Our customers' vertical mills stand idle whenever nobody is there to change the part.
We want a machine tending cart: a wheeled cart with a six-axis collaborative robot arm and a double gripper, which feeds one mill from its own store of blanks.

1. Volume: 150 carts a year.
2. Store at least 36 round aluminium blanks, 89 mm across, 102 mm tall and 1.7 kg each, at 650 to 850 mm above the floor. The arm must reach them all.
3. Arm: 1418 mm reach from its first axis to the tool flange, and 10 kg payload including the gripper. Each gripper head holds 4.1 kg.
4. The mill's vise lies opposite the arm, 600 mm inside the mill's front and 900 to 1000 mm above the floor. The cart stands 250 mm off the mill.
5. Repeat a position within 0.1 mm.
6. Without the arm, the cart fits a floor space of 1600 by 850 mm. It weighs at most 260 kg without blanks.
7. It is rolled between mills by hand, and works without floor anchors.
8. Supply: 120 V single phase, 30 A (3600 W), and air at 7 bar.
9. Coolant and chips reach the arm, which must be sealed to IP67. The vise must be blown clean.
10. People work beside it. The arm stops on contact. Emergency stops are needed at the loading side and by the mill's door, at least 600 mm up (ISO 13850). A gripped part stays gripped if air or power fails.
11. Tool flange to ISO 9409-1-50-4-M6, so that customers' own tools fit.
12. Build cost: at most $28,000.
13. We are a sheet-metal and machine shop. Tooling money covers only plain tools that open in one line, and hand finishing must stay short.

# The design

**Where the arm stands**

The store comes first. Blanks 89 mm across need room for gripping pins beside them, so I space them 152 mm along the cart and 124 mm across. Seven columns of six give 42, on a top of 1422 by 712 mm at a height of 738 mm. Drawers would hold more in less floor, but the arm would have to open them. A flat top needs only an engraved grid to lay out by. Three of its 50.8 mm squares make the columns' pitch to within 0.4 mm, but the rows fall between its lines; marks for them aren't in the model yet. Rolling could shake a blank off it, so a lip of stainless strip is welded round its edge and stands 15 mm above it. The outermost column overhangs the top's left edge by 0.5 mm and would meet the lip there; a strip 2 mm thick, welded in between, leaves 1.5 mm between blanks and lip.

The arm could stand in the middle or at one end. Blanks within about 300 mm of its axis are awkward for a long arm. In the middle, that strip is lost on both sides of the arm, and the operator has to load on both. I put it at the right end, 573 mm from the cart's centre.

The farthest blank is then √(1251² + 310²) = 1289 mm from the arm's axis. The vise is 380 mm to the cart's rearmost point, plus 250, plus 600, so 1230 mm.

**An arm that folds past itself**

The links are 710 and 540 mm, with 160 mm from wrist to flange and a sideways wrist offset of 150 mm. Stretched out, that is √(1410² + 150²) = 1418 mm. Upper arm and forearm in one plane would make a simpler shoulder, but the forearm would strike the upper arm when folded. So the upper arm stands 188 mm aside, and the elbow brings the forearm back into the plane of the first axis.

The shoulder, J2, sets the largest joint. I estimate 27 kg of links beyond it, centred 0.7 m out: 27 × 9.81 × 0.7 = 185 N m. The payload at the gripper's centre adds 10 × 9.81 × 1.476 = 145 N m. Against these 330 N m, J2 is rated at 380 and peaks at 800. With both heads full, the gripper's 3.6 kg become 11.8 kg, and J2 bears 185 + 171 = 356 N m.

- J1 carries no weight torque on a level floor. Its inertia is about 40 kg m², or 44 with both heads full, so its 430 N m peak brings it to 120°/s in about 0.2 s.
- J3 carries 10 × 9.81 × 0.766 = 75 N m of payload and about 45 N m of links, against 170 rated.
- J4 sees about 27 N m of payload, J5 22 and J6 6. All three are rated at 48.

Three joint sizes therefore serve six axes: one for J1 and J3, one for J2 and one for the wrist. The cost aim decides this, since the shop then makes two or three sets of most housings per cart instead of one of each.

Planetary gears would be cheaper, but their backlash at 1.4 m would use up the 0.1 mm. I choose strain wave gears, 120:1 in the large joints and 100:1 in the wrist. At J2, 380/120/0.75 = 4.2 N m at 2400 rpm is 1.06 kW, so the motor is an 1100 W frameless one. A crossed roller bearing takes each output's tilting moment. J1's has a 98 mm roller circle and must bear J2's peak of 800 N m. With the arm raised, that peak also pushes the shoulder sideways with about 680 N, 0.1 m above the bearing. That makes 2 × 870/0.098 = 17.8 kN, and push and weight add about 0.9 kN directly, against a static rating of 42 kN.

Contact is sensed by a thin-walled steel ring between gear and link. In the J1 size its wall is 0.8 mm on a 63 mm bore, and rated torque shears it by about 33 MPa. The bearing takes the tilting, so the strain gauges see torque alone.

Nothing on the cart senses people before the arm touches them. At 120°/s the gripper would move at 3.1 m/s and run on about 0.3 m after contact at J1's peak torque, or 3.1 × 0.5/2 = 0.8 m in a 0.5 s stop, which can injure. So the controller always holds every point of the arm, and of what it carries, to 250 mm/s. The gripper then runs on about 2 mm after contact, or 0.06 m in a 0.5 s stop. Cycles get longer: the 2 m from the farthest blank to the vise take at least 8 s.

**Hollow links at 150 a year**

The upper arm cut from solid would start as a billet of about 64 kg. Die casting can't form its closed, curved room without costly tools. Sand casting in A356 with a core does, and machining is left to the joint faces, bores and threads. The general wall is 4.5 mm.

Each bend is cut off at a slant and closed by a cover. Through these openings the fitter drives the link screws and reaches the drive boards; only J1's is reached from below, through a lid in the base. The covers are PC-ABS, moulded in plain tools that open square to the rim. The three coloured bands are printed in PA12.

Joint housings and shafts are turned. Each joint is built and tested as a cartridge before it enters its casting, and comes out the same way.

Power and signals run through the joints' hollow shafts. The wrist's way is only 12 mm wide, too narrow for the cores and the air tubes together, so the air goes outside: four 4 mm tubes and one of 8 mm in a 16 mm sleeve, clamped along the arm with slack loops at the joints.

**Holding a blank by its top**

Two bought pneumatic grippers sit back to back on a milled aluminium block. Four pins hold a blank just under its upper edge, so the finger plates pass over the neighbouring blanks. Each jaw pushes with 200 N. The pins meet the blank at an angle, so each presses with 110 N, and at a friction of 0.15 four of them hold 66 N. A blank weighs 17 N and the largest part 40 N. That is for a straight lift; the hold on a part turned on its side is to be tested. A downward swing stopped at J2's peak torque adds 4.1 × (800 − 330)/40 × 1.476 = 71 N, and the largest part would slip. Cylinders of 400 N a jaw would hold 132 N against these 111 N, but they weigh more, and J2 has little to spare. An upward start at that torque pulls as hard. So the controller starts and brakes the gripper at 4 m/s² at most, which adds 4.1 × 4 = 16 N and makes 56 N in all.

Only a stop on contact, or by the brakes alone if power fails, is harder. At 250 mm/s the 26 N of grip beyond the part's weight then stop it within 4.1 × 0.25²/(2 × 26) = 0.005 m. The pins touch it 9 mm below its upper edge, so in a stop on contact it slips by 5 mm at most and stays gripped. After such a stop it must be set down and gripped anew.

If power fails, the arm also falls until the brakes bite, at up to 356/44 × 1.476 = 12 m/s². Should they take 0.03 s, the gripper reaches 0.25 + 0.36 = 0.61 m/s. A blank then slips by up to 1.7 × 0.61²/(2 × 49) = 0.006 m and stays gripped, but the largest part could slip by 4.1 × 0.61²/(2 × 26) = 0.029 m and drop. To hold it, the brakes would have to bite within 0.007 s. The 400 N cylinders cut the slip to 4.1 × 0.61²/(2 × 92) = 0.008 m, barely within the 9 mm, so they and longer pins must go in before release, and J2's load be worked out anew.

Check valves on the grippers keep the air in. An air amplifier in the block blows the vise clean.

**A cart that must not tip**

The frame is welded from 50 mm square tube with folded rails. Under the arm, two beams 100 mm high take four long M10 bolts from a folded steel pedestal. Sleeves keep the bolts from crushing the tubes. The other end carries no arm and gets a lighter tie. Panels are 1.5 mm laser-cut sheet.

The cart rolls on two swivel and two rigid casters, and stands on four screw feet 600 mm apart across it. With the arm stretched across, and both heads full, the overturning moment past the feet is (27 × 0.4 + 11.8 × 1.18) × 9.81 = 243 N m. The cart's own weight, taken low at 185 kg, resists with 185 × 9.81 × 0.3 = 544 N m.

A hard stop is different. J2's brake can pass 5.2 × 120 = 624 N m. With the arm raised, that slows its 40 kg m² at 15.6 rad/s², so the arm also pushes the shoulder sideways with 34 kg m × 15.6 = 530 N, 1.05 m above the floor. Together that is about 1180 N m, against 235 × 9.81 × 0.3 = 692 N m from the whole weight, and the far feet lift. So the safety relay first has the arm braked along its path, and cuts the motor supply and closes the brakes 0.5 s later. Braking at 4 m/s² with both heads full brings only (44 + 36 × 1.05) × 4/1.476 = 222 N m.

If power fails outright, the brakes act alone. A reserve for those 0.5 s would have to feed the whole arm controller; the low speed does without one. At 250 mm/s the links and the full gripper hold at most 38.8 × 0.25²/2 = 1.2 J. Even if all of it went into tipping the cart, against the 544 − 243 = 301 N m left with the arm stretched out, the far feet would rise 1.2/301 × 600 = 2.4 mm and drop back. At the 0.61 m/s that the falling arm may reach before the brakes bite, it would be 7.2 J and 14 mm.

**Building it**

The order is frame, casters and feet, controls, top and pedestal, arm from base to wrist, gripper, then panels. The cell's controls sit at the left end, with disconnect and air lockout reached through windows in the panel; the arm's controller stands on the shelf.

**Against the list**

1. Volume: the processes suit 150 a year.
2. Store: met for number and height, 42 blanks at 738 mm. The far corner is in reach. The columns nearest the arm need it tightly folded, and those paths are to be tested. The lip keeps the blanks on the top while the cart rolls.
3. Reach: met, 1418 mm. Payload: at 10 kg, the gripper's 3.6 kg would leave 6.4 kg for both heads together, so they couldn't both carry 4.1 kg. The arm is therefore rated at 11.8 kg. J2 then bears 356 N m of its 380, J3 134 of 170, and the wrist's joints at most 32 of 48, to which the weight of their own links is still to be added. These sums rest on estimated link masses and leave J2 little in hand, so the links must be weighed before release, and the payload confirmed by test.
4. Vise: met for distance and height. At 900 as at 1000 mm, the wrist must stand about 1.0 m from the shoulder, and the two links span 1.25 m.
5. Repeatability: to be tested.
6. Floor space: met, 1431 by 753 mm over stop buttons, lip and swung casters. Mass: to be weighed. The parts as drawn bring it to about 251 kg, which leaves 9 kg.
7. Moving: not shown. With 42 blanks the cart comes to about 322 kg, and the push that it needs is to be measured. Standing: met at rest. Controlled stops, at 4 m/s², leave the feet down by the sum above. A stop on contact can lift the far feet by 2.4 mm at most, and one by the brakes alone by about 14 mm if they bite within 0.03 s. Both kinds are to be tested.
8. Supply: met, 120 V and 30 A. All six motors at rated power would take over 3200 W. The arm supply gives 48 V × 30 A = 1440 W lastingly and twice that for 2 s, so the controller must limit combined moves. With 120 W for the 24 V supply that makes 1560 W, or 3000 W for 2 s, of the 3600 W, before losses. Air: met, the grippers are made for 7 bar and the air unit for 8.
9. Sealing: lip seals and foam gaskets are there; IP67 is to be tested. Blowing: provided, to be tested on chips.
10. Stops: met, one in the left end and one in the rear rail, both 665 mm up. Contact stop and holding time without air: to be tested. The contact forces at 250 mm/s are to be measured before release; if they exceed the permitted ones, the controller's limit must come down. The slip of a part in a hard stop is to be tested too, before release: if power fails, the largest part could drop, by the sum above, so this need stays open until the stronger cylinders and longer pins are in.
11. Flange: met, four M6 on a 50 mm circle, a 31.5 mm pilot and a 6 mm pin hole.
12. Cost: not costed. Bought parts, castings and the shop's hours must be priced against the $28,000 before release. Shared joint sizes, bought grippers, sand castings and flat panels serve it.
13. Tools: met, no cover needs a side action. Hand finishing: to be timed. The edges of the large sheets and of the lip are broken by hand (the left end panel is still drawn with sharp ones), and the two long castings are deburred by hand.

design.py (build123d, millimetres) builds the pieces and their assembly, and ends with product, the parts list, where each made piece names the folder of its shop programs. Part 1 of 4:

FILE: design.py
"""Machine tending cart: a welded steel cart, a six-axis collaborative arm of 1418 mm reach and a double gripper."""

import math
from collections import defaultdict
from dataclasses import dataclass, replace
from functools import cache

from build123d import *


# ---------------------------------------------------------------- sizes: general
EDGE = 0.5  # lead-in on spigots and bores
BREAK = 0.3  # on the cut edges of top, lip, shelf, panels, rails and bearers
PLAY, PILOT_PLAY = 0.03, 0.01  # off a spigot; off the pilots that centre a gear and its rotor
SEAT_PLAY, DOWEL_PLAY = 0.15, 0.2  # off a cartridge in its two castings, round the dowel in a circular spline; half as much round the flexspline's
TIGHT, BEARING_FIT, CAP_TIGHT = 0.03, 0.012, 0.09  # on a pressed seat, on a ball bearing, on a drawn sealing cap
BOND = 0.06  # room for adhesive
PITCH = {3: 0.5, 4: 0.7, 5: 0.8, 6: 1, 8: 1.25, 10: 1.5}
CLEAR = {3: 3.4, 4: 4.5, 5: 5.5, 6: 6.6, 8: 9, 10: 11}
HEAD = {3: 5.5, 4: 7, 5: 8.5, 6: 10, 8: 13, 10: 16}
KEY = {3: 2.5, 4: 3, 5: 4, 6: 5, 8: 6, 10: 8}
WELD_NUT = {5: (9, 4, 7, 0.7), 8: (14, 6.5, 10.5, 0.9), 10: (17, 8, 12.5, 1.15)}  # DIN 929: across flats, height, the hole for its collar, the collar's height

# ---------------------------------------------------------------- sizes: cart
TOP_Z, TOP_T, TOP_SIZE, TOP_X = 738, 5, (1422, 712), -11
LIP_SPACER = (2, 692, 4)  # between top and lip at the left end, where the outermost blanks overhang
TOP_LIP = (2, 18, 15)  # keeps the blanks on while the cart rolls: thickness, height, and how much of it stands above the top
GRID, GRID_CELLS, GRID_X, GRID_LINE, GRID_DEPTH = 50.8, (23, 12), -120, 0.6, 0.3  # engraved as vees, to lay the blanks out by
DECK_Z = TOP_Z - TOP_T
RAIL_Y, RAIL_LENGTH, RAIL_T, RAIL_FLANGE = 346, 1336, 3, 21
LOWER_RAIL_Z, LOWER_RAIL_H = 137, 70
LEG, LEG_WALL, LEG_R, LEG_X, LEG_Z, LEG_CAP_T = 50, 3, 6, 623, 73, 10
LEG_Y = RAIL_Y - RAIL_FLANGE - LEG / 2
BEARER_W, BEARER_H, BEARER_WALL, BEARER_R = 40, 25, 3, 4.5
BEARER_X = [-633, -513, -306, -100, 100, 306, 513, 633]
BEAM_H, BEAM_WALL, BEAM_R = 100, 4, 8  # beams under the pedestal
BEAM_Z = DECK_Z - BEARER_H - BEAM_H
SLEEVE_D, SLEEVE_WALL, SLEEVE_HOLE = 16, 2, 16.5  # keep the pedestal's bolts from crushing beam and bearer
UPPER_RAIL_Z = BEAM_Z - RAIL_T
RAIL_HOLE_X, RAIL_HOLE_Z, RAIL_HOLE = [-545, -402, -73, 73, 402, 545], 718, 8
NOTCH_FLARE, NOTCH_RELIEF = (10, 8), 5  # at the mouth of each bearer's notch, for its weld, and in its corners
TOP_STUD, TOP_STUDS, CENTRE_MARK = (5, 15), (70, RAIL_Y + 4), 4  # under the top, astride the rails; the notch in the middle of its long edges
TIE_Z = 190
SHELF_SIZE, SHELF_T = (1180, 678), 6
SHELF_Z = LOWER_RAIL_Z + RAIL_T
PANEL_T, PANEL_H, PANEL_Z, PANEL_X, PANEL_GAP = 1.5, 549, 433.5, 631, 0.8
END_X, END_H, END_NOTCH_X = 693, 593, 652
PANEL_SCREW_X, WRAP_SCREW_X, PANEL_SCREW_DZ, END_SCREW_DZ = 608, 650, 261.5, 198.5
CLINCH_HOLE, STUD_L = 8.7, END_X - LEG_X - LEG // 2  # the threads behind the panels
BRACKET_HOLE, BRACKET_X, BRACKET_Z = 7, [664, 680], [328, 364, 546, 582]
END_HOLES = [(y, z) for y in (-265, -155, 155, 265) for z in (681, 718)] + [(y, z) for y in (-265, -222, 222, 265) for z in (162, 643)] + [(-200, 681), (200, 681), (-88, 586), (88, 586)]
HINGE_Y = 335  # a further row of bracket holes, round each corner
END_SLOT_W, END_SLOT_Z = 32, 240
STOP_Z, BUTTON, SOCKET = 665, (22, 1.5), (16, 1.5)  # the stop buttons stand over 600 high (ISO 13850); their thread, and the sockets'
BUTTON_Y, BUTTON_X, BUTTON_WINDOW = -240, 568, 44  # one in the left end by the loading side, one in the rear rail by the mill's door
SOCKET_Y, PANEL_SOCKET_Z = (60, 140), 260  # in the left end, for the teach pendant and the mill's stop loop
TOP_SCREWS = [(BEARER_X[k], side * 335) for k in (0, 3, 5, 7) for side in (-1, 1)]
WHEEL_D, WHEEL_W, AXLE_D, CASTER_X, CASTER_Y, CASTER_TRAIL = 102, 32, 12, 495, 280, 42
CASTER_PLATE, CASTER_HOLES = (108, 88, 4), (42, 33)
PEDESTAL_X, PEDESTAL_L, PEDESTAL_W, PEDESTAL_H, PEDESTAL_T, PEDESTAL_R, PEDESTAL_FLANGE = 573, 203, 200, 69, 6, 8, 52
PEDESTAL_BOLTS = (60, 68)
PEDESTAL_RELIEFS = [(60, 12), (83, 8)]  # from the middle, width
GROMMET_Y, GROMMET_HOLE = 190, 40
BLANK_D, BLANK_H, BLANK_FIRST, BLANK_PITCH, BLANK_COUNT = 89, 102, (-678, -310), (152, 124), (7, 6)
CONTROLLER_SIZE, CONTROLLER_X, CONTROLLER_FEET = (410, 277, 370), 230, (170, 105)
CHASSIS_Z, CHASSIS_W, CHASSIS_H, CHASSIS_FLANGE, CHASSIS_T = 300, 640, 370, 25, 3  # it faces the left end, on four studs on the legs
CHASSIS_X, CHASSIS_SCREW_Z = LEG / 2 + STUD_L - LEG_X, (30, CHASSIS_H - 30)
CORD_D, CORD_CLAMP_X, CORD_CLAMP_Z = 9, 258, (210, 40)  # the mains cord to the arm controller is clamped to the chassis
LUG_T, LUG_BARREL, LOCK_T, EARTH_STUD, STUD_FLANGE = 0.8, (11, 12), 0.7, (6, 12), 0.8
EARTH_AT, BOND_Z = (-470, -150), 330  # the frame's earth point on the shelf; the height of the panels' earth studs
BONDS = {  # each panel's earth stud: x, y and the way it points; then its strap's own screw in the shelf
    "Stop panel": ((-END_X, 220), (1, 0), (-470, 170)), "End panel": ((END_X, -180), (-1, 0), (500, -180)),
    "Side panel": ((-200, -RAIL_Y), (0, 1), (-120, -200)), "Service panel": ((-200, RAIL_Y), (0, -1), (-120, 200))}
MODULES = {  # on the chassis: x, z, width, height, depth; the disconnect's handle is 622 above the floor, and bare terminals stay 24 from the panel
    "Mains inlet": (150, 295, 70, 110, 142), "Power supply": (45, 230, 56, 124, 116), "Safety relay": (-20, 230, 45, 100, 112),
    "Ethernet switch": (-85, 230, 30, 110, 78), "Cell computer": (-190, 230, 130, 100, 56),
    "Air unit": (150, 95, 130, 150, 142), "Valve manifold": (-180, 95, 140, 76, 66)}
BY_HAND, WINDOW_PLAY = ("Mains inlet", "Air unit"), 3  # plugged in and locked out through windows in the left end

# ---------------------------------------------------------------- sizes: arm
SHOULDER_Z, UPPER_ARM, FOREARM, WRIST_OFFSET, FLANGE_REACH, ARM_OFFSET = 245, 710, 540, 150, 160, 188
SEAT = [121, 96, 88, 156, 72, 105]  # each joint's mounting face, from the base face or from its knuckle's centre
POSE = [14, 31.6, 60, 15.8, 62.6, 172.6]
RANGE = [180, 180, 270, 190, 180, 225]  # each way from the controller's zero
ZERO = [0, 0, 90, 0, 0, 180]
CLOCK = [180, 0, 180, 180, 0, 180]  # each cartridge is turned so that its inlet plug faces the harness
SPEED = [120, 120, 180, 180, 180, 180]
PEAK = [430, 800, 300, 105, 105, 105]  # N m; the controller holds J3 under its gear's peak, to spare J4's bearing
SEAL = [152, 168, 132, 89, 89, 89]  # each joint's lip seal, outside
SEAM, WALL, COVER_WALL, COVER_FLOOR, BOSS_DEPTH, PAD = 2, 4.5, 3, 3, 16, 1.5  # walls
GASKET_T, GASKET_FREE, LAND = 1, 1.5, 1.1  # closed-cell foam, squeezed by a third until the lands round the screws seat
WELL_ROUND = 0.4  # at the mouth of each screw's well, whose lip would be a feather edge
GATE_RIB = (2.4, 12)  # inside each cover, so that its gate keeps off the gasket: width, reach
LIP = 0.4  # a joint's seal is squeezed by this much, and stretched by as much
BASE_R, BASE_RIM, BASE_FLARE, BASE_NECK, BASE_BAND_Z, BAND_R = 95, 24, (78.5, 54), 70.5, 87, (73, 77)
BASE_FLOOR, BASE_ROOM, BASE_BOLT_R, BASE_SEAT_Z, BASE_SCALLOP = 8, (69, 65), 85, 21, 16
BASE_DOWEL, DOWEL_SLOT = (8, 20), (9, 13)  # the second dowel stands in a slot, of this length and depth, which takes up the error in their spacing
BASE_MOUTH, LID_RECESS, LID_DEPTH, LID_T, LID_CIRCLE = 124, 158, 3.2, 3, 147  # the way to J1's board, from below
O_RING, O_GROOVE = (133, 2), (2.5, 1.5)  # bore and cord, width and depth
PORT_Y, PORT_W, PORT_H, PORT_Z, PORT_D, PORT_SCREWS = 97, 60, 60, 30, 28, (20, 17)  # connector pad
MOULD_DRAFT, CAST_DRAFT, CAST_FILLET = 0.75, 1.5, 2.5
HOSE_D, HOSE_BOSS_R, HOSE_BOSS_H = 16, 10, 5  # a sleeve round four 4 mm tubes and one of 8 mm is clamped to round bosses on the arm's rear
CLAMP_W, CLAMP_BAND, CLAMP_TAB, CLAMP_SCREW = 15, 2.5, 2, (5, 10)  # DIN 3016: width, band with its lining, the two tabs
LIGHT_W, LIGHT_L = 14, 84  # status light
FLANGE_R, FLANGE_BOSS, FLANGE_BOSS_H, FLANGE_POCKET, FLANGE_FRONT = 45, 63, 5, 38, 10
SOCKET_Z, SOCKET_FLAT, FLAT_Z, SOCKET_L = 39, 42.5, 30.5, (12, 17)  # the two sockets stand on flats; the lower one is the longer
ISO_CIRCLE, ISO_PILOT, ISO_DEPTH, CENTRE_BORE = 50, 31.5, 6, 12  # ISO 9409-1-50-4-M6
FLANGE_Z = FLANGE_REACH - SEAT[5]

# ---------------------------------------------------------------- sizes: double gripper
ADAPTER_D, ADAPTER_T = 70, 12
BLOCK_H, BLOCK_W, BLOCK_END, GRIP_Z, BLOCK_ROOM, BLOCK_SEAT = 84, 56, 107, 66, (40, 54), 13
GRIPPER, GRIPPER_SCREWS = (82, 50, 30), (34, 19)
VALVE, VALVE_Z, VALVE_SCREW_X, AIR_PORT_X, VALVE_INLET = (56, 12, 10), 6.5, 24, 8, 8  # on each gripper's rear, over its two ports
BLAST_Z, BLAST_THREAD, FITTING_L, INTAKE = 30, (10, 1), 20, 24  # the amplifier's feed through the block, and its way for room air
JAW, JAW_GAP, JAW_TRAVEL, JAW_SCREWS = (44, 26, 11), 7, (-3, 7), (23, 43)
FINGER, FINGER_START = (103, 52, 14), 12
FINGER_SCREWS, VEE_DEPTH, VEE_R = range(JAW_SCREWS[0], 54, 10), 4, 3  # a finger can be set 10 further in; the vees take bars of 12 to 38
FINGER_X, FINGER_Y, PIN_D = range(18, 107, 8), (-20, 20), 9  # holes for the pins, which take 34 and more
PIN_X = FINGER_X[3]
GRIP = math.sqrt((BLANK_D + PIN_D) ** 2 / 4 - FINGER_Y[1] ** 2) - PIN_X  # a jaw's travel when its pins touch a blank
TICK_X, TICK_W, TICK_L, TICK_DEPTH = range(21, 92, 10), 1.5, 9, 0.4
AMPLIFIER_THREAD = (20, 1.5)
STAY_W, STAY_T, STAY_Z, STAY_REACH, STAY_SCREWS = 24, 3, 84, 96, (6, 100)  # the bracket that holds the sleeve's end behind the block


@dataclass(frozen=True)
class Plug:
    """A keyed power plug on a board. It is drawn with its mate as one block"""
    name: str
    amps: int  # lasting; twice that for seconds
    pitch: float
    hole: float
    width: float
    thickness: float
    reach: float  # from its pins to where the cores leave
    core: float
    plus: int = 0  # the side of its plus pin


XT60, XT30 = Plug("XT60", 30, 7.2, 2.7, 15.5, 8.2, 30, 3.4, 1), Plug("XT30", 15, 5, 1.9, 10.2, 5.2, 22, 2.2, -1)  # the bus: 4 and 1.5 mm2
MR60, MR30 = Plug("MR60", 30, 7, 3.4, 21.5, 8, 20, 3), Plug("MR30", 15, 3.5, 1.9, 11.5, 5.2, 16, 1.8)  # the motors: 2.5 and 0.75 mm2


@dataclass(frozen=True)
class Board:
    """A drive board; its underside faces the encoder rings."""
    name: str
    d: float
    way: float  # for the cables, inside its bush
    circle: float
    tracks: tuple  # radii of the output's and of the motor's encoder ring, and of their read heads
    inlet: tuple  # plug, x and y of its pins; it opens toward +y
    outlet: tuple  # plug, y of its pins; it opens toward the bore
    motor: tuple  # plug on the underside, radius toward -y
    brake: float  # plug on the underside, radius toward -x
    signals: tuple  # upright plugs for signals in and out, the two gauge bridges and the light: x, y

    @property
    def bore(self):
        return self.way + 2


@dataclass(frozen=True)
class Bolts:
    """Cap screws of class 12.9 on a circle."""
    circle: float
    count: int
    d: int
    length: float
    start: float

    def at(self, z, down=False):
        return circle(self.circle, z, self.count, self.start, down)

    def dowel(self, z, down=False):
        """Between two screws, so that the joint goes together one way only."""
        return circle(self.circle, z, 1, self.start - 180 / self.count, down)

    def keepers(self, z):
        """Two M3 screws between the others, which hold the cartridge together until it is built in."""
        return circle(self.circle, z, 2, self.start - 180 / self.count + 90)


@dataclass(frozen=True)
class Joint:
    """One size of joint cartridge, along +z from its mounting face toward the output."""
    size: int
    ratio: int
    gear: tuple  # strain wave set: outside, length, spline's width, pilot, cup
    roller: tuple  # crossed roller bearing: bore, roller circle, width, static rating in kN
    flange: tuple  # gear housing's flange: outside, thickness
    ring: tuple  # torque ring: bore, measuring wall, floor, flange's outside
    web: float  # of the next link
    motor: tuple  # frameless motor: outside, stack, air gap
    shell: float  # motor housing's outside
    ball: tuple  # rotor bearings: bore, outside, width, name
    guide: tuple  # the cable tube's bearing, likewise
    shaft_bore: float
    brake: tuple  # outside, length, N m
    board: Board
    tie: Bolts  # gear housing, circular spline and motor housing
    hub: Bolts  # torque ring and flexspline
    mount: Bolts  # bearing's outer ring, gear housing and casting
    rim: Bolts  # next link, torque ring and bearing's inner ring
    bell: Bolts
    dowel: tuple  # diameter, length, length through the spline
    rated: int  # N m
    watts: int
    kt: float  # the motor's winding, N m an ampere rms; at full speed its back voltage is 80% of the bus
    flats: float = 0  # depth of the two that drive the brake's hub

    @property
    def roller_face(self):
        return self.flange[1] + self.roller[2]

    @property
    def ring_flange(self):
        return self.mount.d + 2

    @property
    def ring_floor(self):
        return self.flange[1] + self.ring[2]

    @property
    def out(self):
        return self.roller_face + self.ring_flange

    @property
    def tube(self):
        return self.guide[0]

    @property
    def tube_end(self):
        return self.ring_floor - 3

    @property
    def gear_back(self):
        return self.flange[1] - self.gear[1]

    @property
    def motor_front(self):
        return self.gear_back - 0.5 - self.ball[2]

    @property
    def motor_step(self):
        return self.gear_back - self.tie_grip - 4.5 * PITCH[self.tie.d] - 3

    @property
    def motor_back(self):
        return self.motor_front - self.motor[1] - 2 * (WINDING + 1)

    @property
    def bell_back(self):
        return self.motor_back - BELL_T

    @property
    def brake_back(self):
        return self.bell_back - self.brake[1]

    @property
    def tail(self):
        return self.brake_back + 6

    @property
    def brake_hub(self):
        """Its rear face."""
        return self.tail + 5.5

    @property
    def code_face(self):
        return self.brake_back - 6

    @property
    def board_face(self):
        return self.code_face - 3

    @property
    def brake_circle(self):
        return self.brake[0] - 8

    @property
    def tie_grip(self):
        return 2 * self.tie.d

    @property
    def tie_seat(self):
        return self.gear_back - self.tie_grip + self.tie.length

    @property
    def boss(self):
        """The thickness of the flexspline's boss."""
        return self.hub.length - self.ring[2] + 1

    @property
    def mount_grip(self):
        return self.mount.length - self.roller_face

    @property
    def seat_length(self):
        return self.mount_grip + 4 * PITCH[self.mount.d] + 7


SPIGOT, WINDING, BELL_T, SCREWS, PHASE = 2, 4, 9, 8, 22.5
BOARD_T, READ_HEAD, TRACK_W, GAUGE, HUB_SEAT, NOTCH_R = 1.6, (7, 7, 2), 5, (4, 3, 0.5), 4.4, 3
CODE_RING, CODE_COLLAR = 2, 1  # the output's encoder ring, and the collar by which it stops on the cable tube's bearing
CLIP, CLIP_GROOVE = (0.8, 2.2, 3), (1, 0.5)  # the retaining ring behind a brake's hub: thickness, radial wall, gap; its groove's width and depth
GAUGE_D, TERMINAL, TIE_POST, TIE, TIE_H = 1.4, (4, 6, 0.5), (4, 1.6, 10), (2.5, 1, 4), 6  # a gauge bridge's lead; the post that it is tied to; the tie's width, thickness and lock
LARGE_BOARD = Board("Drive board 94", 94, 21, 86, (17, 25), (XT60, -29, -13), (XT60, 43.5), (MR60, 38), 42.5, ((15, 28), (23, 12), (23, 1), (34, 1), (36, 12)))
ELBOW_BOARD = replace(LARGE_BOARD, name="Elbow board", outlet=(XT30, 35), signals=LARGE_BOARD.signals[:4])  # its outlet has the wrist's fuse
SMALL_BOARD = Board("Drive board 70", 70, 12, 58, (12, 20), (XT30, -16, -9), (XT30, 31.5), (MR30, 26.5), 29, ((11.5, 19.5), (20, 8.5), (15, 0.5), (26, 0.5)))
SIZE_40 = Joint(40, 120, (135, 53, 17, 110, 104), (90, 124, 18, 55), (154, 17), (74, 1, 8, 118), 9, (100, 28, 68), 114, (40, 52, 7, "6808"), (25, 32, 4, "6705"), 30, (78, 21, 5.2), LARGE_BOARD,
                Bolts(120, 16, 6, 55, 11.25), Bolts(56, 8, 10, 20, PHASE), Bolts(145, 16, 5, 45, 11.25), Bolts(104, 12, 8, 30, 0), Bolts(107, 4, 4, 16, PHASE), (4, 10, 28), 380, 1100, 0.185, 1)
SIZE_32 = Joint(32, 120, (110, 44, 14, 90, 84), (68, 98, 16, 42), (126, 19), (63, 0.8, 6, 92), 7, (80, 20, 56), 94, (35, 47, 7, "6807"), (25, 32, 4, "6705"), 27, (78, 16, 2.4), LARGE_BOARD,
                Bolts(100, 16, 5, 45, 11.25), Bolts(48, 8, 8, 16, PHASE), Bolts(119, 16, 4, 45, 11.25), Bolts(80, 12, 6, 25, 15), Bolts(87, 4, 4, 16, PHASE), (4, 10, 24), 170, 750, 0.125, 1)
SIZE_20 = Joint(20, 100, (70, 31, 8, 54, 51), (40, 62, 12, 17), (84, 12), (37, 0.8, 4, 57), 6, (52, 16, 34), 66, (20, 32, 7, "6804"), (15, 21, 4, "6702"), 16, (50, 16, 0.8), SMALL_BOARD,
                Bolts(62, 16, 3, 30, 11.25), Bolts(27, 8, 5, 12, PHASE), Bolts(77, 12, 3, 30, 15), Bolts(48, 8, 4, 20, PHASE), Bolts(59, 4, 3, 14, PHASE), (3, 8, 16), 48, 200, 0.15)
JOINTS = [SIZE_32, SIZE_40, SIZE_32, SIZE_20, SIZE_20, SIZE_20]
BOARDS = [LARGE_BOARD, LARGE_BOARD, ELBOW_BOARD, SMALL_BOARD, SMALL_BOARD, SMALL_BOARD]


@dataclass(frozen=True)
class Knuckle:
    """A rounded right-angle bend: its barrel runs along +y and its limb along +z, both as rows of (distance, radius)."""
    barrel: tuple
    limb: tuple
    blend: float  # inside the bend
    crown: float  # outside the bend
    cut: tuple  # the cover's face: its tilt from +y toward +z, its distance from the centre
    thread: int
    screws: tuple  # on that face: across, toward the limb
    far: bool = False  # at the upper arm's far end, turned round
    fullness: int = 1  # over 1, the barrel keeps its radius further into the bend with its slimmer limb, which leaves a wall round the hub's bore

    @property
    def face(self):
        """The cover's face; its z points out of the casting."""
        tilt, distance = math.radians(self.cut[0]), self.cut[1]
        inward = Vector(0, math.cos(tilt), math.sin(tilt))
        home = Pos(0, 0, UPPER_ARM) * Rot(0, 180, 0) if self.far else Location()
        return Plane(home * Plane(inward * distance, (1, 0, 0), -inward).location)

    @property
    def rim(self):
        """The cover's own frame, on top of its gasket."""
        return self.face.offset(GASKET_T).location

    @property
    def spots(self):
        return [(side * x, w) for x, w in self.screws for side in ((-1, 1) if x else (1,))]


@dataclass(frozen=True)
class Link:
    """A cast link. It is screwed to the output of joint number `joint` and carries the next one."""
    joint: int
    knuckles: tuple
    hub_at: tuple  # origin and direction of the joint that turns it
    seat_at: tuple  # the same for the joint that it carries
    hub_skin: tuple  # outside radius at the seam and at the web
    seat_skin: float
    band: tuple = ()  # length, radius of the neck under it
    bosses: tuple = ()  # for the air sleeve's clamps: y and z of their centres, on the skin

    @property
    def skirt(self):
        """The radius of the bore round the joint that turns it."""
        return max(JOINTS[self.joint].flange[0] / 2 + 1, self.hub_skin[0] - 8)

    @property
    def hub(self):
        return Plane(self.hub_at[0], (1, 0, 0), self.hub_at[1]).location

    @property
    def seat(self):
        return Plane(self.seat_at[0], (1, 0, 0), self.seat_at[1]).location


HUB = [SHOULDER_Z - SEAT[0], ARM_OFFSET - SEAT[1], ARM_OFFSET - SEAT[2], FOREARM - SEAT[3], WRIST_OFFSET - SEAT[4]]
WAIST = (410, 51)  # the upper arm's slimmest place
SHOULDER_BEND = Knuckle(((0, 77), (50, 81), (SEAT[1], 85)), ((0, 77), (HUB[0] - SEAM, 77)), 14, 52, (45, -12), 4, ((59, 42), (59, -42)))
ROOT_BEND = Knuckle(((0, 72), (50, 82), (HUB[1] - SEAM, 85)), ((0, 72), (60, 69), (160, 60), (260, 54), WAIST), 14, 72, (30, -5), 4, ((0, 102), (49, 64), (60, -27)), fullness=3)
TIP_BEND = Knuckle(((0, 63), (SEAT[2], 67)), ((0, 63), (100, 58), (200, 53), (UPPER_ARM - WAIST[0], WAIST[1])), 20, 63, (32, -1), 4, ((0, 90), (45, 52), (48, -32)), True)
ELBOW_BEND = Knuckle(((0, 63), (60, 67), (HUB[2] - SEAM, 67)), ((0, 63), (50, 61), (107, 54), (SEAT[3], 51)), 16, 63, (35, -1), 4, ((45, 48), (49, -30)), fullness=3)
FORE_BEND = Knuckle(((0, 52), (SEAT[4], 51)), ((0, 52), (90, 49), (140, 46), (230, 44), (320, 46.5), (HUB[3] - SEAM, 51)), 14, 52, (38, -1), 3, ((35, 42), (40, -24)))
WRIST_BEND = Knuckle(((0, 53), (HUB[4] - SEAM, 51)), ((0, 53), (40, 51), (80, 45.5), (SEAT[5], 45)), 7, 53, (38, -3), 3, ((37, 36), (40, -24)))
SHOULDER = Link(0, (SHOULDER_BEND,), ((0, 0, HUB[0]), (0, 0, -1)), ((0, SEAT[1], 0), (0, 1, 0)), (77, 77), 85)
UPPER = Link(1, (ROOT_BEND, TIP_BEND), ((0, HUB[1], 0), (0, -1, 0)), ((0, SEAT[2], UPPER_ARM), (0, 1, 0)), (85, 80), 67, bosses=((54, 260), (52, 470)))
ELBOW = Link(2, (ELBOW_BEND,), ((0, HUB[2], 0), (0, -1, 0)), ((0, 0, SEAT[3]), (0, 0, 1)), (67, 67), 51, (49, 48), ((-55, 96),))
FORE = Link(3, (FORE_BEND,), ((0, 0, HUB[3]), (0, 0, -1)), ((0, SEAT[4], 0), (0, 1, 0)), (51, 49), 51, bosses=((46, 150),))
WRIST = Link(4, (WRIST_BEND,), ((0, HUB[4], 0), (0, -1, 0)), ((0, 0, SEAT[5]), (0, 0, 1)), (51, 52), 45, (43, 42.5))
LINKS = {"Shoulder": SHOULDER, "Upper arm": UPPER, "Elbow": ELBOW, "Forearm": FORE, "Wrist": WRIST}
COVERS = {"Shoulder": (SHOULDER, SHOULDER_BEND), "Arm root": (UPPER, ROOT_BEND), "Arm tip": (UPPER, TIP_BEND), "Elbow": (ELBOW, ELBOW_BEND), "Forearm": (FORE, FORE_BEND), "Wrist": (WRIST, WRIST_BEND)}

# ---------------------------------------------------------------- helpers
ON_FLOOR = (Align.CENTER, Align.CENTER, Align.MIN)
HANGING = (Align.CENTER, Align.CENTER, Align.MAX)
FLIP = Rot(180, 0, 0)
UP, DOWN = Vector(0, 0, 1), Vector(0, 0, -1)


def facing(at, way):
    return Plane(at, z_dir=way).location


def circle(d, z, count=SCREWS, start=PHASE, down=False):
    """Places on a bolt circle, facing up or down."""
    return [Rot(0, 0, start + 360 * k / count) * Pos(d / 2, 0, z) * (FLIP if down else Location()) for k in range(count)]


def four(x, y):
    return [(i * x, j * y) for i in (-1, 1) for j in (-1, 1)]


def broken(points, edge=EDGE):
    """A turned section (radius, z) with its outside corners chamfered."""
    points = [Vector(p) for p in points]
    hand = sum(a.cross(b).Z for a, b in zip(points, points[1:] + points[:1]))
    out = []
    for a, b, c in zip(points[-1:] + points[:-1], points, points[1:] + points[:1]):
        u, v = (b - a).normalized(), (c - b).normalized()
        if b.X > 0 and abs(u.dot(v)) < 0.01 and u.cross(v).Z * hand > 0 and min((b - a).length, (c - b).length) > 2.9 * edge:
            out += [b - u * edge, b + v * edge]
        else:
            out.append(b)
    return [(p.X, p.Y) for p in out]


def half_section(points):
    with BuildSketch(Plane.XZ) as section:
        Polygon(*points, align=None)
    return section.sketch


def turned(points):
    with BuildPart() as part:
        revolve(half_section(points), Axis.Z)
    return part.part


def ring(bore, outside, z0, z1, edge=EDGE):
    points = [(bore / 2, z0), (outside / 2, z0), (outside / 2, z1), (bore / 2, z1)]
    return turned(broken(points, edge) if edge else points)


@dataclass
class Holes:
    """Like holes; each place lies at a mouth and its z points out of the work.
    kind: plain (through), thread (through), tap (blind), flat (counterbore), ream (blind) or sink (countersink)."""
    kind: str
    d: float
    depth: float
    places: list
    pitch: float = 0
    over: float = 0  # metal that may stand above the mouth

    @property
    def lead(self):
        return self.pitch or PITCH[self.d]

    @property
    def drill(self):
        return self.d - self.lead if self.kind in ("tap", "thread") else self.d - 0.2 if self.kind == "ream" else self.d

    @property
    def drill_depth(self):
        return self.depth + (2.5 * self.lead if self.kind == "tap" else 1 if self.kind == "ream" else 0)

    def shape(self):
        r, core = self.d / 2, self.drill / 2
        if self.kind == "sink":
            return turned([(0, 0), (r, 0), (0, -r)])
        floor = [(core, -self.depth), (core, -self.drill_depth), (0, -self.drill_depth - core * math.tan(math.radians(20)))] if self.kind in ("tap", "ream") else [(0, -self.depth)]
        return turned([(0, self.over), (r, self.over), (r, -self.depth), *floor])

    def threads(self):
        return [{"male": False, "d": self.d, "pitch": self.lead, "from": list(p.position), "to": list((p * Pos(0, 0, -self.depth)).position)} for p in self.places if self.kind in ("tap", "thread")]


def bore(patterns):
    """Cuts the patterns of holes into the part that is being built."""
    for holes in patterns:
        shape = holes.shape()
        with Locations(*holes.places):
            add(shape, mode=Mode.SUBTRACT)


def tap_depth(d, grip):
    return grip + 2 * PITCH[d]


# ---------------------------------------------------------------- joint cartridges: made pieces
def gear_housing_section(j):
    outside, _, width, pilot, cup = j.gear
    back, spigot, recess, inside = j.gear_back + width, (outside + 1 - SEAT_PLAY) / 2, (outside + 1) / 2, cup / 2 + 1
    return broken([(pilot / 2, back), (outside / 2 - 1, back), (outside / 2 - 1, -6), (spigot, -6), (spigot, 0), (j.flange[0] / 2, 0), (j.flange[0] / 2, j.flange[1]), (recess, j.flange[1]),
                   (recess, j.tie_seat), (inside, j.tie_seat), (inside, back + SPIGOT + 0.5), (pilot / 2, back + SPIGOT + 0.5)])


def gear_housing_holes(j):
    face, body = j.flange[1], j.tie_seat - j.gear_back - j.gear[2]
    return [Holes("plain", CLEAR[j.tie.d], body, j.tie.at(j.tie_seat)), Holes("ream", j.dowel[0], body + 1, j.tie.dowel(j.tie_seat)),
            Holes("plain", CLEAR[j.mount.d], face, j.mount.at(face)), Holes("ream", j.dowel[0], face + 1, j.mount.dowel(face)), Holes("tap", 3, tap_depth(3, keeper_length(j) - j.roller[2]), j.mount.keepers(face))]


def keeper_length(j):
    """Of the screws that keep the output bearing on the gear housing."""
    return (j.roller[2] + 10) // 5 * 5


@cache
def make_gear_housing(j):
    with BuildPart() as part:
        revolve(half_section(gear_housing_section(j)), Axis.Z)
        bore(gear_housing_holes(j))
    return part.part


def motor_housing_section(j):
    front, back, seat, stator = j.gear_back, j.motor_back - SPIGOT, j.ball[1] / 2, j.motor[0] / 2
    step, shoulder, pilot = j.motor_step, j.motor_front - WINDING - 1, (j.gear[3] - PILOT_PLAY) / 2
    return broken([(stator, back), (j.shell / 2, back), (j.shell / 2, step), (j.gear[0] / 2, step), (j.gear[0] / 2, front), (pilot, front), (pilot, front + SPIGOT), (seat - 2, front + SPIGOT),
                   (seat - 2, front + 0.5), (seat, front + 0.5), (seat, j.motor_front), (stator - 1.5, j.motor_front), (stator - 1.5, shoulder), (stator, shoulder)])


def spline_dowel_depth(j):
    return (j.dowel[2] - j.gear[2]) / 2


def motor_housing_holes(j):
    return [Holes("tap", j.tie.d, tap_depth(j.tie.d, j.tie_grip), j.tie.at(j.gear_back)), Holes("ream", j.dowel[0], spline_dowel_depth(j), j.tie.dowel(j.gear_back)),
            Holes("tap", j.bell.d, tap_depth(j.bell.d, j.bell.length - BELL_T + SPIGOT), j.bell.at(j.motor_back - SPIGOT, True))]


@cache
def make_motor_housing(j):
    with BuildPart() as part:
        revolve(half_section(motor_housing_section(j)), Axis.Z)
        bore(motor_housing_holes(j))
    return part.part


def end_bell_section(j):
    """The rotor's fixed bearing lies between its lip and the brake's plate."""
    front, back, seat, pilot = j.motor_back, j.bell_back, j.ball[1] / 2, (j.motor[0] - PILOT_PLAY) / 2
    floor = back + j.ball[2]
    return broken([(seat, back), (j.shell / 2, back), (j.shell / 2, front - SPIGOT), (pilot, front - SPIGOT), (pilot, front), (seat - 1.5, front), (seat - 1.5, floor), (seat, floor)])


def end_bell_holes(j):
    def thickness(d):
        return BELL_T if d < j.motor[0] else BELL_T - SPIGOT
    return [Holes("plain", CLEAR[j.bell.d], BELL_T - SPIGOT, j.bell.at(j.bell_back, True)),
            Holes("thread", 3, thickness(j.board.circle), circle(j.board.circle, j.bell_back, 4, 45, True)),
            Holes("thread", 3, BELL_T, circle(j.brake_circle, j.bell_back, 3, 30, True))]


def lead_notch(j):
    """Open to the rim, so that the motor's leads go in with their plug on: its width, and the radius of its floor."""
    plug, radius = j.board.motor
    return plug.width + 1.5, radius - 7


@cache
def make_end_bell(j):
    width, floor = lead_notch(j)
    with BuildPart() as part:
        revolve(half_section(end_bell_section(j)), Axis.Z)
        with BuildSketch(Plane.XY.offset(j.bell_back)):
            with Locations((0, floor)):
                RectangleRounded(width, j.shell, NOTCH_R, align=(Align.CENTER, Align.MIN))
        extrude(amount=BELL_T, mode=Mode.SUBTRACT)
        bore(end_bell_holes(j))
    return part.part


def shaft_end(j):
    """The diameter under wave generator and brake hub, which close the bearings' inner rings in."""
    return j.ball[0] - 1


def shaft_tail(j):
    """The diameter under the encoder hub; it lies within the flats."""
    return shaft_end(j) - 3 * j.flats


def clip_groove(j):
    """Its diameter and its two walls; the ring has 0.1 of end play."""
    rear = j.brake_hub - CLIP[0] - 0.1
    return shaft_tail(j) - 2 * CLIP_GROOVE[1], rear, rear + CLIP_GROOVE[0]


def across_flats(j):
    return shaft_end(j) - 2 * j.flats


def rotor_shaft_section(j):
    journal, end, seat, inside = (j.ball[0] + BEARING_FIT) / 2, (shaft_end(j) + TIGHT) / 2, (j.ball[0] + 3 - BOND) / 2, j.shaft_bore / 2
    rear, front, collar, tip = j.bell_back + j.ball[2], j.motor_front + j.ball[2] - 0.3, j.motor_front - WINDING - 1, j.gear_back + 3 + j.gear[2]
    tail, step = (shaft_tail(j) + TIGHT) / 2, clip_groove(j)[2]
    return broken([(inside, j.tail), (tail, j.tail), *([(tail, step), (end, step)] if j.flats else []), (end, j.bell_back + 0.3), (journal, j.bell_back + 0.3), (journal, rear), (seat, rear),
                   (seat, collar), (seat + 2, collar), (seat + 2, j.motor_front - 1), (seat, j.motor_front - 1), (seat, j.motor_front), (journal, j.motor_front), (journal, front), (end, front),
                   (end, tip), (inside, tip)], 0.3)


@cache
def make_rotor_shaft(j):
    """The large ones drive the brake's hub by two flats, and a retaining ring behind it takes the gear's thrust."""
    with BuildPart() as part:
        revolve(half_section(rotor_shaft_section(j)), Axis.Z)
        if j.flats:
            groove, rear, front = clip_groove(j)
            add(ring(groove, j.ball[0], rear, front, 0), mode=Mode.SUBTRACT)
            with Locations((0, 0, j.tail)), PolarLocations((across_flats(j) - PLAY) / 2, 2):
                Box(2 * j.flats, j.ball[0], j.bell_back + 0.3 - j.tail, align=(Align.MIN, Align.CENTER, Align.MIN), mode=Mode.SUBTRACT)
    return part.part


def encoder_hub_section(j):
    """On the rotor's tail: inside it the grease seal and the cable tube's bearing, outside the motor's encoder ring."""
    seat, room, lip, outside = shaft_tail(j) / 2, (j.guide[1] - BEARING_FIT) / 2, j.tube / 2 + 0.5, j.ball[0] / 2 + 2
    front, step, back = j.tail + HUB_SEAT, j.brake_back - 0.8, j.tail - 1 - 2 * j.guide[2]
    return broken([(room, back), (outside - 0.5, back), (outside - 0.5, step), (outside, step), (outside, front), (seat, front), (seat, j.tail), (lip, j.tail), (lip, j.tail - 1), (room, j.tail - 1)], 0.3)


@cache
def make_encoder_hub(j):
    with BuildPart() as part:
        revolve(half_section(encoder_hub_section(j)), Axis.Z)
    return part.part


def torque_ring_section(j):
    """A hat inside the output bearing. Its thin wall joins flexspline and inner ring, so it is twisted by the joint's torque alone: the link's
    tilting moment goes through the flange's screws straight into the bearing. Rated torque shears the wall by 27 to 43 MPa, which gives 0.33 to 0.55 mV/V."""
    inside, wall, outside = j.ring[0] / 2, j.ring[0] / 2 + j.ring[1], j.ring[3] / 2
    face, back, pilot, neck, seat, way = j.flange[1], j.flange[1] - j.boss, (j.roller[0] - PILOT_PLAY) / 2, (j.tube + 4 - PILOT_PLAY) / 2, (j.tube - TIGHT) / 2, j.board.way / 2
    step, front, spigot, bush = j.roller_face - SPIGOT, j.out + SPIGOT, (j.roller[0] - SEAT_PLAY) / 2, j.ring_floor - BOARD_T
    return broken([(seat, back), (neck, back), (neck, face), (wall, face), (wall, step), (pilot, step), (pilot, j.roller_face), (outside, j.roller_face), (outside, j.out), (spigot, j.out), (spigot, front),
                   (inside, front), (inside, j.ring_floor), (way + 1, j.ring_floor), (way + 1, bush), (way, bush), (way, j.tube_end), (seat, j.tube_end)], 0.3)


def torque_ring_holes(j):
    return [Holes("plain", CLEAR[j.hub.d], j.ring[2], j.hub.at(j.ring_floor)), Holes("plain", j.dowel[0] + DOWEL_PLAY / 2, j.ring[2], j.hub.dowel(j.ring_floor)),
            Holes("plain", CLEAR[j.rim.d], j.ring_flange, j.rim.at(j.out)), Holes("ream", j.dowel[0], j.ring_flange + 1, j.rim.dowel(j.out)),
            Holes("flat", 6, 3.2, j.rim.keepers(j.out)), Holes("plain", CLEAR[3], j.ring_flange - 3.2, j.rim.keepers(j.out - 3.2))]


@cache
def make_torque_ring(j):
    with BuildPart() as part:
        revolve(half_section(torque_ring_section(j)), Axis.Z)
        bore(torque_ring_holes(j))
    return part.part


@cache
def make_cable_tube(j):
    """Ground outside, for its seat, the seal, the bearing and the output's encoder ring."""
    with BuildPart() as part:
        revolve(half_section(cable_tube_section(j)), Axis.Z)
    return part.part


def cable_tube_section(j):
    return broken([(j.board.way / 2, j.code_face), (j.tube / 2, j.code_face), (j.tube / 2, j.tube_end), (j.board.way / 2, j.tube_end)], 0.3)


@cache
def make_drive_board(b):
    with BuildPart() as part:
        with BuildSketch():
            Circle(b.d / 2)
            Circle(b.bore / 2, mode=Mode.SUBTRACT)
            with PolarLocations(b.circle / 2, 4, 45):
                Circle(1.6, mode=Mode.SUBTRACT)
            for plug, at, pins in ((b.inlet[0], b.inlet[1:], 2), (b.outlet[0], (0, b.outlet[1]), 2), (b.motor[0], (0, -b.motor[1]), 3)):
                with Locations(at), GridLocations(plug.pitch, 0, pins, 1):
                    Circle(plug.hole / 2, mode=Mode.SUBTRACT)
        extrude(amount=BOARD_T)
    return part.part


# ---------------------------------------------------------------- joint cartridges: bought pieces
@cache
def make_circular_spline(j):
    """The dowel passes it with play and sets the two housings to each other, so the output's encoder would see the spline creep."""
    outside, _, width, pilot, cup = j.gear
    back, front = j.gear_back, j.gear_back + width
    with BuildPart() as part:
        revolve(half_section(broken([(pilot / 2, back), (outside / 2, back), (outside / 2, front), ((pilot - PILOT_PLAY) / 2, front), ((pilot - PILOT_PLAY) / 2, front + SPIGOT), (cup / 2 + 0.2, front + SPIGOT),
                                     (cup / 2 + 0.2, back + 2.5), (pilot / 2, back + 2.5)], 0.3)), Axis.Z)
        bore([Holes("plain", CLEAR[j.tie.d], width, j.tie.at(front)), Holes("plain", j.dowel[0] + DOWEL_PLAY, width, j.tie.dowel(front))])
    return part.part


def flexspline_holes(j):
    return [Holes("thread", j.hub.d, j.boss, j.hub.at(j.flange[1])), Holes("flat", j.dowel[0], j.dowel[1] / 2, j.hub.dowel(j.flange[1]))]


@cache
def make_flexspline(j):
    face, cup, boss, inside = j.flange[1], j.gear[4] / 2, j.ring[0] / 2 - 0.5, j.tube / 2 + 2
    with BuildPart() as part:
        revolve(half_section([(inside, face), (boss, face), (boss, face - 4), (cup, face - 4), (cup, j.gear_back + 3), (cup - 0.9, j.gear_back + 3),
                              (cup - 0.9, face - 5), (boss, face - 5), (boss, face - j.boss), (inside, face - j.boss)]), Axis.Z)
        bore(flexspline_holes(j))
    return part.part


@cache
def make_wave_generator(j):
    back, width, outside, inside, hub, foot = j.gear_back + 3, j.gear[2], j.gear[4] / 2 - 1, shaft_end(j) / 2, j.ball[0] / 2 + 1.8, j.motor_front + j.ball[2]
    with BuildPart() as part:
        revolve(half_section(broken([(inside, foot), (hub, foot), (hub, back), (outside, back), (outside, back + width), (0.75 * outside, back + width), (0.75 * outside, back + 4),
                                     (inside + 3, back + 4), (inside + 3, back + width), (inside, back + width)], 0.3)), Axis.Z)
    return part.part


@cache
def make_roller_outer(j):
    back, front, inside, pilot, outside = j.flange[1], j.roller_face, j.roller[1] / 2 + 0.05, (j.gear[0] + 1 - PILOT_PLAY) / 2, j.flange[0] / 2
    race = (back + front) / 2
    with BuildPart() as part:
        revolve(half_section(broken([(inside, back - SPIGOT), (pilot, back - SPIGOT), (pilot, back), (outside, back), (outside, front), (inside, front), (inside, race + 3), (inside + 3, race), (inside, race - 3)])), Axis.Z)
        bore([Holes("plain", CLEAR[j.mount.d], j.roller[2], j.mount.at(front)), Holes("plain", CLEAR[3], j.roller[2], j.mount.keepers(front))])
    return part.part


def roller_inner_holes(j):
    return [Holes("thread", j.rim.d, j.roller[2], j.rim.at(j.roller_face)), Holes("thread", 3, j.roller[2], j.rim.keepers(j.roller_face))]


@cache
def make_roller_inner(j):
    """The inner ring with its rollers, which stand as a ridge"""
    back, front, inside, outside = j.flange[1], j.roller_face, j.roller[0] / 2, j.roller[1] / 2
    race = (back + front) / 2
    with BuildPart() as part:
        revolve(half_section(broken([(inside, back), (outside, back), (outside, race - 3), (outside + 3, race), (outside, race + 3), (outside, front), (inside, front)])), Axis.Z)
        bore(roller_inner_holes(j))
    return part.part


@cache
def make_stator(j):
    outside, stack, gap = j.motor
    front = j.motor_front - WINDING - 1
    back, iron, coil, inside = front - stack, (outside - BOND) / 2, outside / 2 - 2.3, gap / 2 + 0.4
    return turned(broken([(inside + 1, back - WINDING), (coil, back - WINDING), (coil, back), (iron, back), (iron, front), (coil, front), (coil, front + WINDING), (inside + 1, front + WINDING),
                          (inside + 1, front), (inside, front), (inside, back), (inside + 1, back)]))


@cache
def make_rotor(j):
    front = j.motor_front - WINDING - 1
    return ring(j.ball[0] + 3, j.motor[2], front - j.motor[1], front)


@cache
def make_ball_outer(size):
    bore_d, outside_d, width, _ = size
    ball, race, outside = (outside_d - bore_d) / 6, width / 2, outside_d / 2
    inside = bore_d / 2 + ball
    return turned(broken([(inside, 0), (outside, 0), (outside, width), (inside, width), (inside, race + ball), (inside + ball, race), (inside, race - ball)], 0.3))


@cache
def make_ball_inner(size):
    """The inner ring with its balls, which stand as a ridge"""
    bore_d, outside_d, width, _ = size
    ball, race, inside = (outside_d - bore_d) / 6, width / 2, bore_d / 2
    outside = inside + ball - 0.05
    return turned(broken([(inside, 0), (outside, 0), (outside, race - ball), (outside + ball, race), (outside, race + ball), (outside, width), (inside, width)], 0.3))


@cache
def make_preload_spring(j):
    """A wave washer of free height 2.5 on the floating front bearing, drawn flat at its fitted height"""
    return ring(j.ball[1] - 4.6, j.ball[1] - 0.6, j.gear_back - 0.5, j.gear_back + 0.5, 0)


def brake_disc_r(j):
    return j.brake_circle / 2 - 4


@cache
def make_brake(j):
    """Pressure plate, armature and coil, with a slot for the disc and a flat beside the motor's leads."""
    front, back, inside, outside = j.bell_back, j.brake_back, j.ball[0] / 2 + 2.5, j.brake[0] / 2
    with BuildPart() as part:
        revolve(half_section([(inside, back), (outside, back), (outside, front), (inside, front), (inside, front - 1.5), (brake_disc_r(j) + 0.5, front - 1.5), (brake_disc_r(j) + 0.5, front - 3.9), (inside, front - 3.9)]), Axis.Z)
        split(bisect_by=Plane.XZ.offset(-lead_notch(j)[1] - 2), keep=Keep.TOP)
        bore([Holes("plain", CLEAR[3], j.brake[1], circle(j.brake_circle, back, 3, 30, True)), Holes("flat", 6, 3, circle(j.brake_circle, back, 3, 30, True))])
    return part.part


@cache
def make_brake_disc(j):
    """The disc floats on the splines of its hub; the two are drawn as one"""
    front, back, inside, hub = j.bell_back, j.brake_hub, shaft_end(j) / 2, j.ball[0] / 2 + 1.8
    with BuildPart() as part:
        revolve(half_section(broken([(inside, back), (hub, back), (hub, front - 3.7), (brake_disc_r(j), front - 3.7), (brake_disc_r(j), front - 1.7), (hub, front - 1.7), (hub, front), (inside, front)], 0.3)), Axis.Z)
        if j.flats:
            with Locations((0, 0, back)), PolarLocations(across_flats(j) / 2, 2):
                Box(j.flats + 0.4, 0.42 * shaft_end(j), front - back, align=(Align.MIN, Align.CENTER, Align.MIN))
    return part.part


@cache
def make_retaining_ring(j):
    groove, rear, _ = clip_groove(j)
    with BuildPart() as part:
        with BuildSketch(Plane.XY.offset(rear)):
            Circle(groove / 2 + CLIP[1])
            Circle(groove / 2, mode=Mode.SUBTRACT)
            Rectangle(CLIP[2], groove, align=(Align.CENTER, Align.MIN), mode=Mode.SUBTRACT)
        extrude(amount=CLIP[0])
    return part.part


@cache
def make_shaft_seal(size):
    """Its lip faces the gear."""
    lip, outside, width = (size[0] - LIP) / 2, size[1] / 2, size[2]
    return turned([(lip, width - 1.2), (lip + 1.6, 0), (outside, 0), (outside, width), (outside - 0.9, width), (outside - 0.9, 1.4), (lip + 1.8, 1.4), (lip + 1, width - 0.6)])


@cache
def make_motor_encoder(j):
    inside, track, back = (j.ball[0] + 3 + BOND) / 2, j.board.tracks[1] - TRACK_W / 2, j.brake_back
    return turned([(inside, back - 3), (track, back - 3), (track, j.code_face), (track + TRACK_W, j.code_face), (track + TRACK_W, back - 0.8), (inside, back - 0.8)])


@cache
def make_output_encoder(j):
    """It slides on by hand until its collar meets the inner ring of the tube's bearing, and is bonded there. So the rotor's hub sets both rings' height, and the tube's length doesn't count."""
    inside, collar, outside, back = (j.tube + PLAY) / 2, j.tube / 2 + 1, j.board.tracks[0] + TRACK_W / 2, j.code_face + CODE_RING
    return turned([(inside, j.code_face), (outside, j.code_face), (outside, back), (collar, back), (collar, back + CODE_COLLAR), (inside, back + CODE_COLLAR)])


def post_place(b):
    """On the inner face of a bush's post, at the height of its tie."""
    return Pos(0, -b.way / 2, TIE_H)

@cache
def make_cable_bush(b):
    """One lines each end of a cable tube, in the board and in the torque ring. The gauge bridges' leads are tied to its post."""
    inside, outside = b.way / 2, b.bore / 2
    with BuildPart() as part:
        revolve(half_section([(inside, -BOARD_T), (outside - 0.1, -BOARD_T), (outside - 0.1, 0), (outside + 1, 0), (outside + 1, 1), (inside + 0.6, 1), (inside, 0.4)]), Axis.Z)
        with Locations((0, -inside, 0)):
            Box(*TIE_POST, align=(Align.CENTER, Align.MAX, Align.MIN))
        with Locations(post_place(b) * Pos(0, -TIE_POST[1], TIE[0] + 0.3)):  # keeps the tie from riding off
            Box(TIE_POST[0], TIE[1], TIE_POST[2] - TIE_H - TIE[0] - 0.3, align=(Align.CENTER, Align.MAX, Align.MIN))
    return part.part


@cache
def make_cable_tie():
    """Drawn tight round a post and two leads."""
    width, thickness, lock = TIE
    with BuildPart() as part:
        with BuildSketch():
            with Locations((0, (GAUGE_D - TIE_POST[1]) / 2)):
                RectangleRounded(TIE_POST[0] + 2 * thickness, TIE_POST[1] + GAUGE_D + 2 * thickness, thickness)
                Rectangle(TIE_POST[0], TIE_POST[1] + GAUGE_D, mode=Mode.SUBTRACT)
            with Locations((0, -TIE_POST[1])):
                Rectangle(lock, lock, align=(Align.CENTER, Align.MAX))
        extrude(amount=width)
    return part.part


@cache
def make_bus_plug(plug):
    """It lies on the board, and opens toward +x."""
    with BuildPart() as part:
        with Locations((plug.reach, 0, 0)):
            Box(plug.reach + 2, plug.width, plug.thickness, align=(Align.MAX, Align.CENTER, Align.MIN))
        chamfer(part.edges().filter_by(Axis.X).group_by(Axis.Y)[0], plug.thickness / 4)
    return part.part


@cache
def make_motor_plug(plug):
    """It stands on the board."""
    with BuildPart() as part:
        Box(plug.width, plug.thickness, plug.reach, align=ON_FLOOR)
        chamfer(part.edges().filter_by(Axis.Z).group_by(Axis.X)[0], plug.thickness / 4)
    return part.part


@cache
def make_read_head():
    with BuildPart() as part:
        Box(*READ_HEAD, align=ON_FLOOR)
    return part.part


@cache
def make_strain_gauge():
    with BuildPart() as part:
        Box(*GAUGE, align=ON_FLOOR)
    return part.part


@cache
def make_gauge_terminal():
    with BuildPart() as part:
        Box(*TERMINAL, align=ON_FLOOR)
    return part.part


@cache
def make_joint_seal(k):
    inside, outside = (JOINTS[k].flange[0] - LIP) / 2, SEAL[k] / 2
    return turned([(inside, 0), (outside, 0), (outside, SEAM + LIP), (outside - 0.9, SEAM + LIP), (outside - 1.5, SEAM - 0.5), (inside, SEAM - 0.5)])


# ---------------------------------------------------------------- links: the skin
def radius_at(rows, s):
    """The radius at s along a leg, on a smooth curve through its rows."""
    s = min(max(s, 0), rows[-1][0])
    rates = [(b[1] - a[1]) / (b[0] - a[0]) for a, b in zip(rows, rows[1:])]
    slopes = [0, *(2 * p * q / (p + q) if p * q > 0 else 0 for p, q in zip(rates, rates[1:])), rates[-1] / 2]
    k = max(i for i in range(len(rates)) if rows[i][0] <= s)
    (s0, r0), (s1, r1) = rows[k], rows[k + 1]
    t, h = (s - s0) / (s1 - s0), s1 - s0
    return (1 + 2 * t) * (1 - t) ** 2 * r0 + t * (1 - t) ** 2 * h * slopes[k] + t * t * (3 - 2 * t) * r1 + t * t * (t - 1) * h * slopes[k + 1]


def knuckle_sections(k, wall, past):
    """Half sections from the barrel's end, fanning round the bend, to the limb's end; past lengthens the two legs."""
    lengths = k.barrel[-1][0] + past[0], k.limb[-1][0] + past[1]
    nominal, short = k.barrel[0][1], min(lengths)
    ball = nominal - wall

    def point(leg, share, turn):
        inward, across = math.cos(turn), math.sin(turn)
        outward = min(inward, 0)
        bend = math.hypot((k.crown - wall) * outward, (k.blend + wall) * math.sqrt(1 - outward ** 2))
        centre, arc = ball * inward + bend, bend * math.pi / 4
        pace = (short - centre + arc) / short * lengths[leg]
        run = pace * share + (lengths[leg] - centre + arc - pace) * share ** 3
        swing = math.pi / 4 + min(run, arc) / bend
        along, aside = centre - bend * math.cos(swing) + max(run - arc, 0), centre - bend * math.sin(swing)
        gone = min(share * lengths[leg] / short, 1)
        own = 0.5 + 0.75 * gone - 0.25 * gone ** 3
        (y, z), weight = ((along, aside), own) if leg == 0 else ((aside, along), 1 - own)
        if k.fullness > 1 and wall != WALL:  # a fuller core would end in a thin wedge of sand beside the hub
            weight = 1 - (1 - weight) ** k.fullness
        barrel, limb = weight * (radius_at(k.barrel, y) - nominal), (1 - weight) * (radius_at(k.limb, z) - nominal)
        return Vector((ball + barrel + limb) * across, y + limb * inward, z + barrel * inward)

    def shares(length):
        count = round(8 * (length / short) ** 0.55)
        lead = min(short / 8 * count / length, 1)
        return [lead * i / count + (1 - lead) * (i / count) ** 2.5 for i in range(count + 1)]

    def half(leg, share):
        turns = [i * math.pi / 10 for i in range(11)]
        ways = [(point(leg, share, t + 0.001) - point(leg, share, t - 0.001)) / 0.002 for t in (0, math.pi)]
        return Edge.make_spline([point(leg, share, t) for t in turns], ways, parameters=turns, scale=False)

    return [half(0, s) for s in shares(lengths[0])[:0:-1]] + [half(1, s) for s in shares(lengths[1])]


@cache
def skin(link, wall=0, past=0):
    """The link's outer body, or with a wall the room inside it."""
    first, *other = link.knuckles
    halves = knuckle_sections(first, wall, (past, 0 if other else past))
    if other:
        halves += [h.mirror(Plane.XY.offset(UPPER_ARM / 2)) for h in knuckle_sections(other[0], wall, (past, 0))[-2::-1]]
    side = Shell.make_loft([Wire([h]) for h in halves]).faces()[0]
    ends = [Face(Wire([h, h.mirror(Plane.YZ)])) for h in (halves[0], halves[-1])]
    return Solid(Shell([side, side.mirror(Plane.YZ), *ends]))


# ---------------------------------------------------------------- links: castings, covers and bands
def boss_outline(k, plane, rib=0):
    """Screw bosses on a cover's face, each tied to the wall beside it; the long tie at a moulding's tip is only a rib."""
    with BuildSketch(plane) as bosses:
        for x, w in k.spots:
            way = Vector(x, w / 2.5).normalized()
            SlotCenterPoint(Vector(x, w) + way * 14, (x, w), rib if rib and not x else k.thread * 2 + 3)
            if rib and not x:
                with Locations((x, w)):
                    Circle(k.thread + 1.5)
    return bosses.sketch


def hub_section(link):
    """What is bored out of a link where it takes a joint's output."""
    j = JOINTS[link.joint]
    pilot, spot, web = j.roller[0] / 2, (j.rim.circle + HEAD[j.rim.d]) / 2 + 1, j.out + j.web
    return [(0, 0), (link.skirt, 0), (link.skirt, j.out), (pilot + EDGE, j.out), (pilot, j.out + EDGE), (pilot, web), (spot, web), (spot, web + PAD + 0.5), (0, web + PAD + 0.5)]


def seat_section(j):
    """What is bored out of a link where it takes a cartridge."""
    pilot = (j.gear[0] + 1) / 2
    return [(0, 1), (pilot + EDGE + 1, 1), (pilot, -EDGE), (pilot, -j.seat_length - 0.5), (0, -j.seat_length - 0.5)]


@cache
def link_room(link, past=2):
    """The cored room in a link, between its hub, its seat and the cover's bosses."""
    a, b = JOINTS[link.joint], JOINTS[link.joint + 1]
    with BuildPart() as room:
        add(skin(link, WALL, past))
        end = a.out + a.web + PAD
        add(link.hub * ring(0, 2 * max(link.skirt + WALL, link.hub_skin[1] - 2), -10, end, 0), mode=Mode.SUBTRACT)
        add(link.seat * ring(0, 2 * link.seat_skin + 2, -b.seat_length, 10, 0), mode=Mode.SUBTRACT)
        if link.band:
            add(link.seat * ring(2 * (link.band[1] - WALL), 2 * link.seat_skin + 14, -link.band[0] - WALL, -5, 0), mode=Mode.SUBTRACT)
        for k in link.knuckles:
            extrude(boss_outline(k, k.face), BOSS_DEPTH, dir=k.face.z_dir, both=True, mode=Mode.SUBTRACT)
        if link in (SHOULDER, UPPER, WRIST):  # the cartridge's way in, past the bosses
            width, depth = (b.gear[0], b.motor_step) if link is SHOULDER else (b.board.d, b.board_face)
            add(link.seat * ring(0, width + 2.5, depth - 1.5, -b.seat_length, 0))
        if link is not SHOULDER:  # there the two ends run into each other; the hubs of upper arm, elbow and wrist run into their limbs
            for plane in (Plane(link.seat).offset(-b.seat_length), Plane(link.hub).offset(end))[:2 if link is FORE else 1]:
                floor = min(room.faces().filter_by(plane), key=lambda f: abs(plane.to_local_coords(f.center()).Z))
                fillet(floor.outer_wire().edges(), CAST_FILLET)
    return room.part


def cover_screw_length(k):
    return 2 * k.thread + COVER_FLOOR + GASKET_T


def seat_holes(k, seat):
    j, at = JOINTS[k], seat * Rot(0, 0, CLOCK[k])
    return [Holes("tap", j.mount.d, tap_depth(j.mount.d, j.mount_grip), [at * p for p in j.mount.at(0)]), Holes("ream", j.dowel[0], j.dowel[1] / 2, [at * p for p in j.mount.dowel(0)])]


def hub_holes(k, hub):
    j, at = JOINTS[k], hub * Rot(0, 0, CLOCK[k])
    return [Holes("plain", CLEAR[j.rim.d], j.web, [at * p for p in j.rim.at(j.out, True)]), Holes("ream", j.dowel[0], j.web + 1, [at * p for p in j.rim.dowel(j.out, True)])]


def cover_holes(k):
    return [Holes("tap", k.thread, tap_depth(k.thread, 2 * k.thread), [k.face.location * Pos(x, w) for x, w in k.spots])]


def hose_bosses(link):
    """As cast."""
    return [Pos(0, y, z) * Solid.make_sphere(HOSE_BOSS_R, Plane.XZ, -90, 90) for y, z in link.bosses]


def boss_faces(link):
    """Their x runs along the limb."""
    return [Plane((0, y + math.copysign(HOSE_BOSS_H, y), z), UP, (0, y, 0)).location for y, z in link.bosses]


def boss_holes(link):
    d, length = CLAMP_SCREW
    return [Holes("flat", 2 * HOSE_BOSS_R, 0, boss_faces(link), over=HOSE_BOSS_R - HOSE_BOSS_H + 1), Holes("tap", d, tap_depth(d, length - CLAMP_TAB), boss_faces(link))] if link.bosses else []
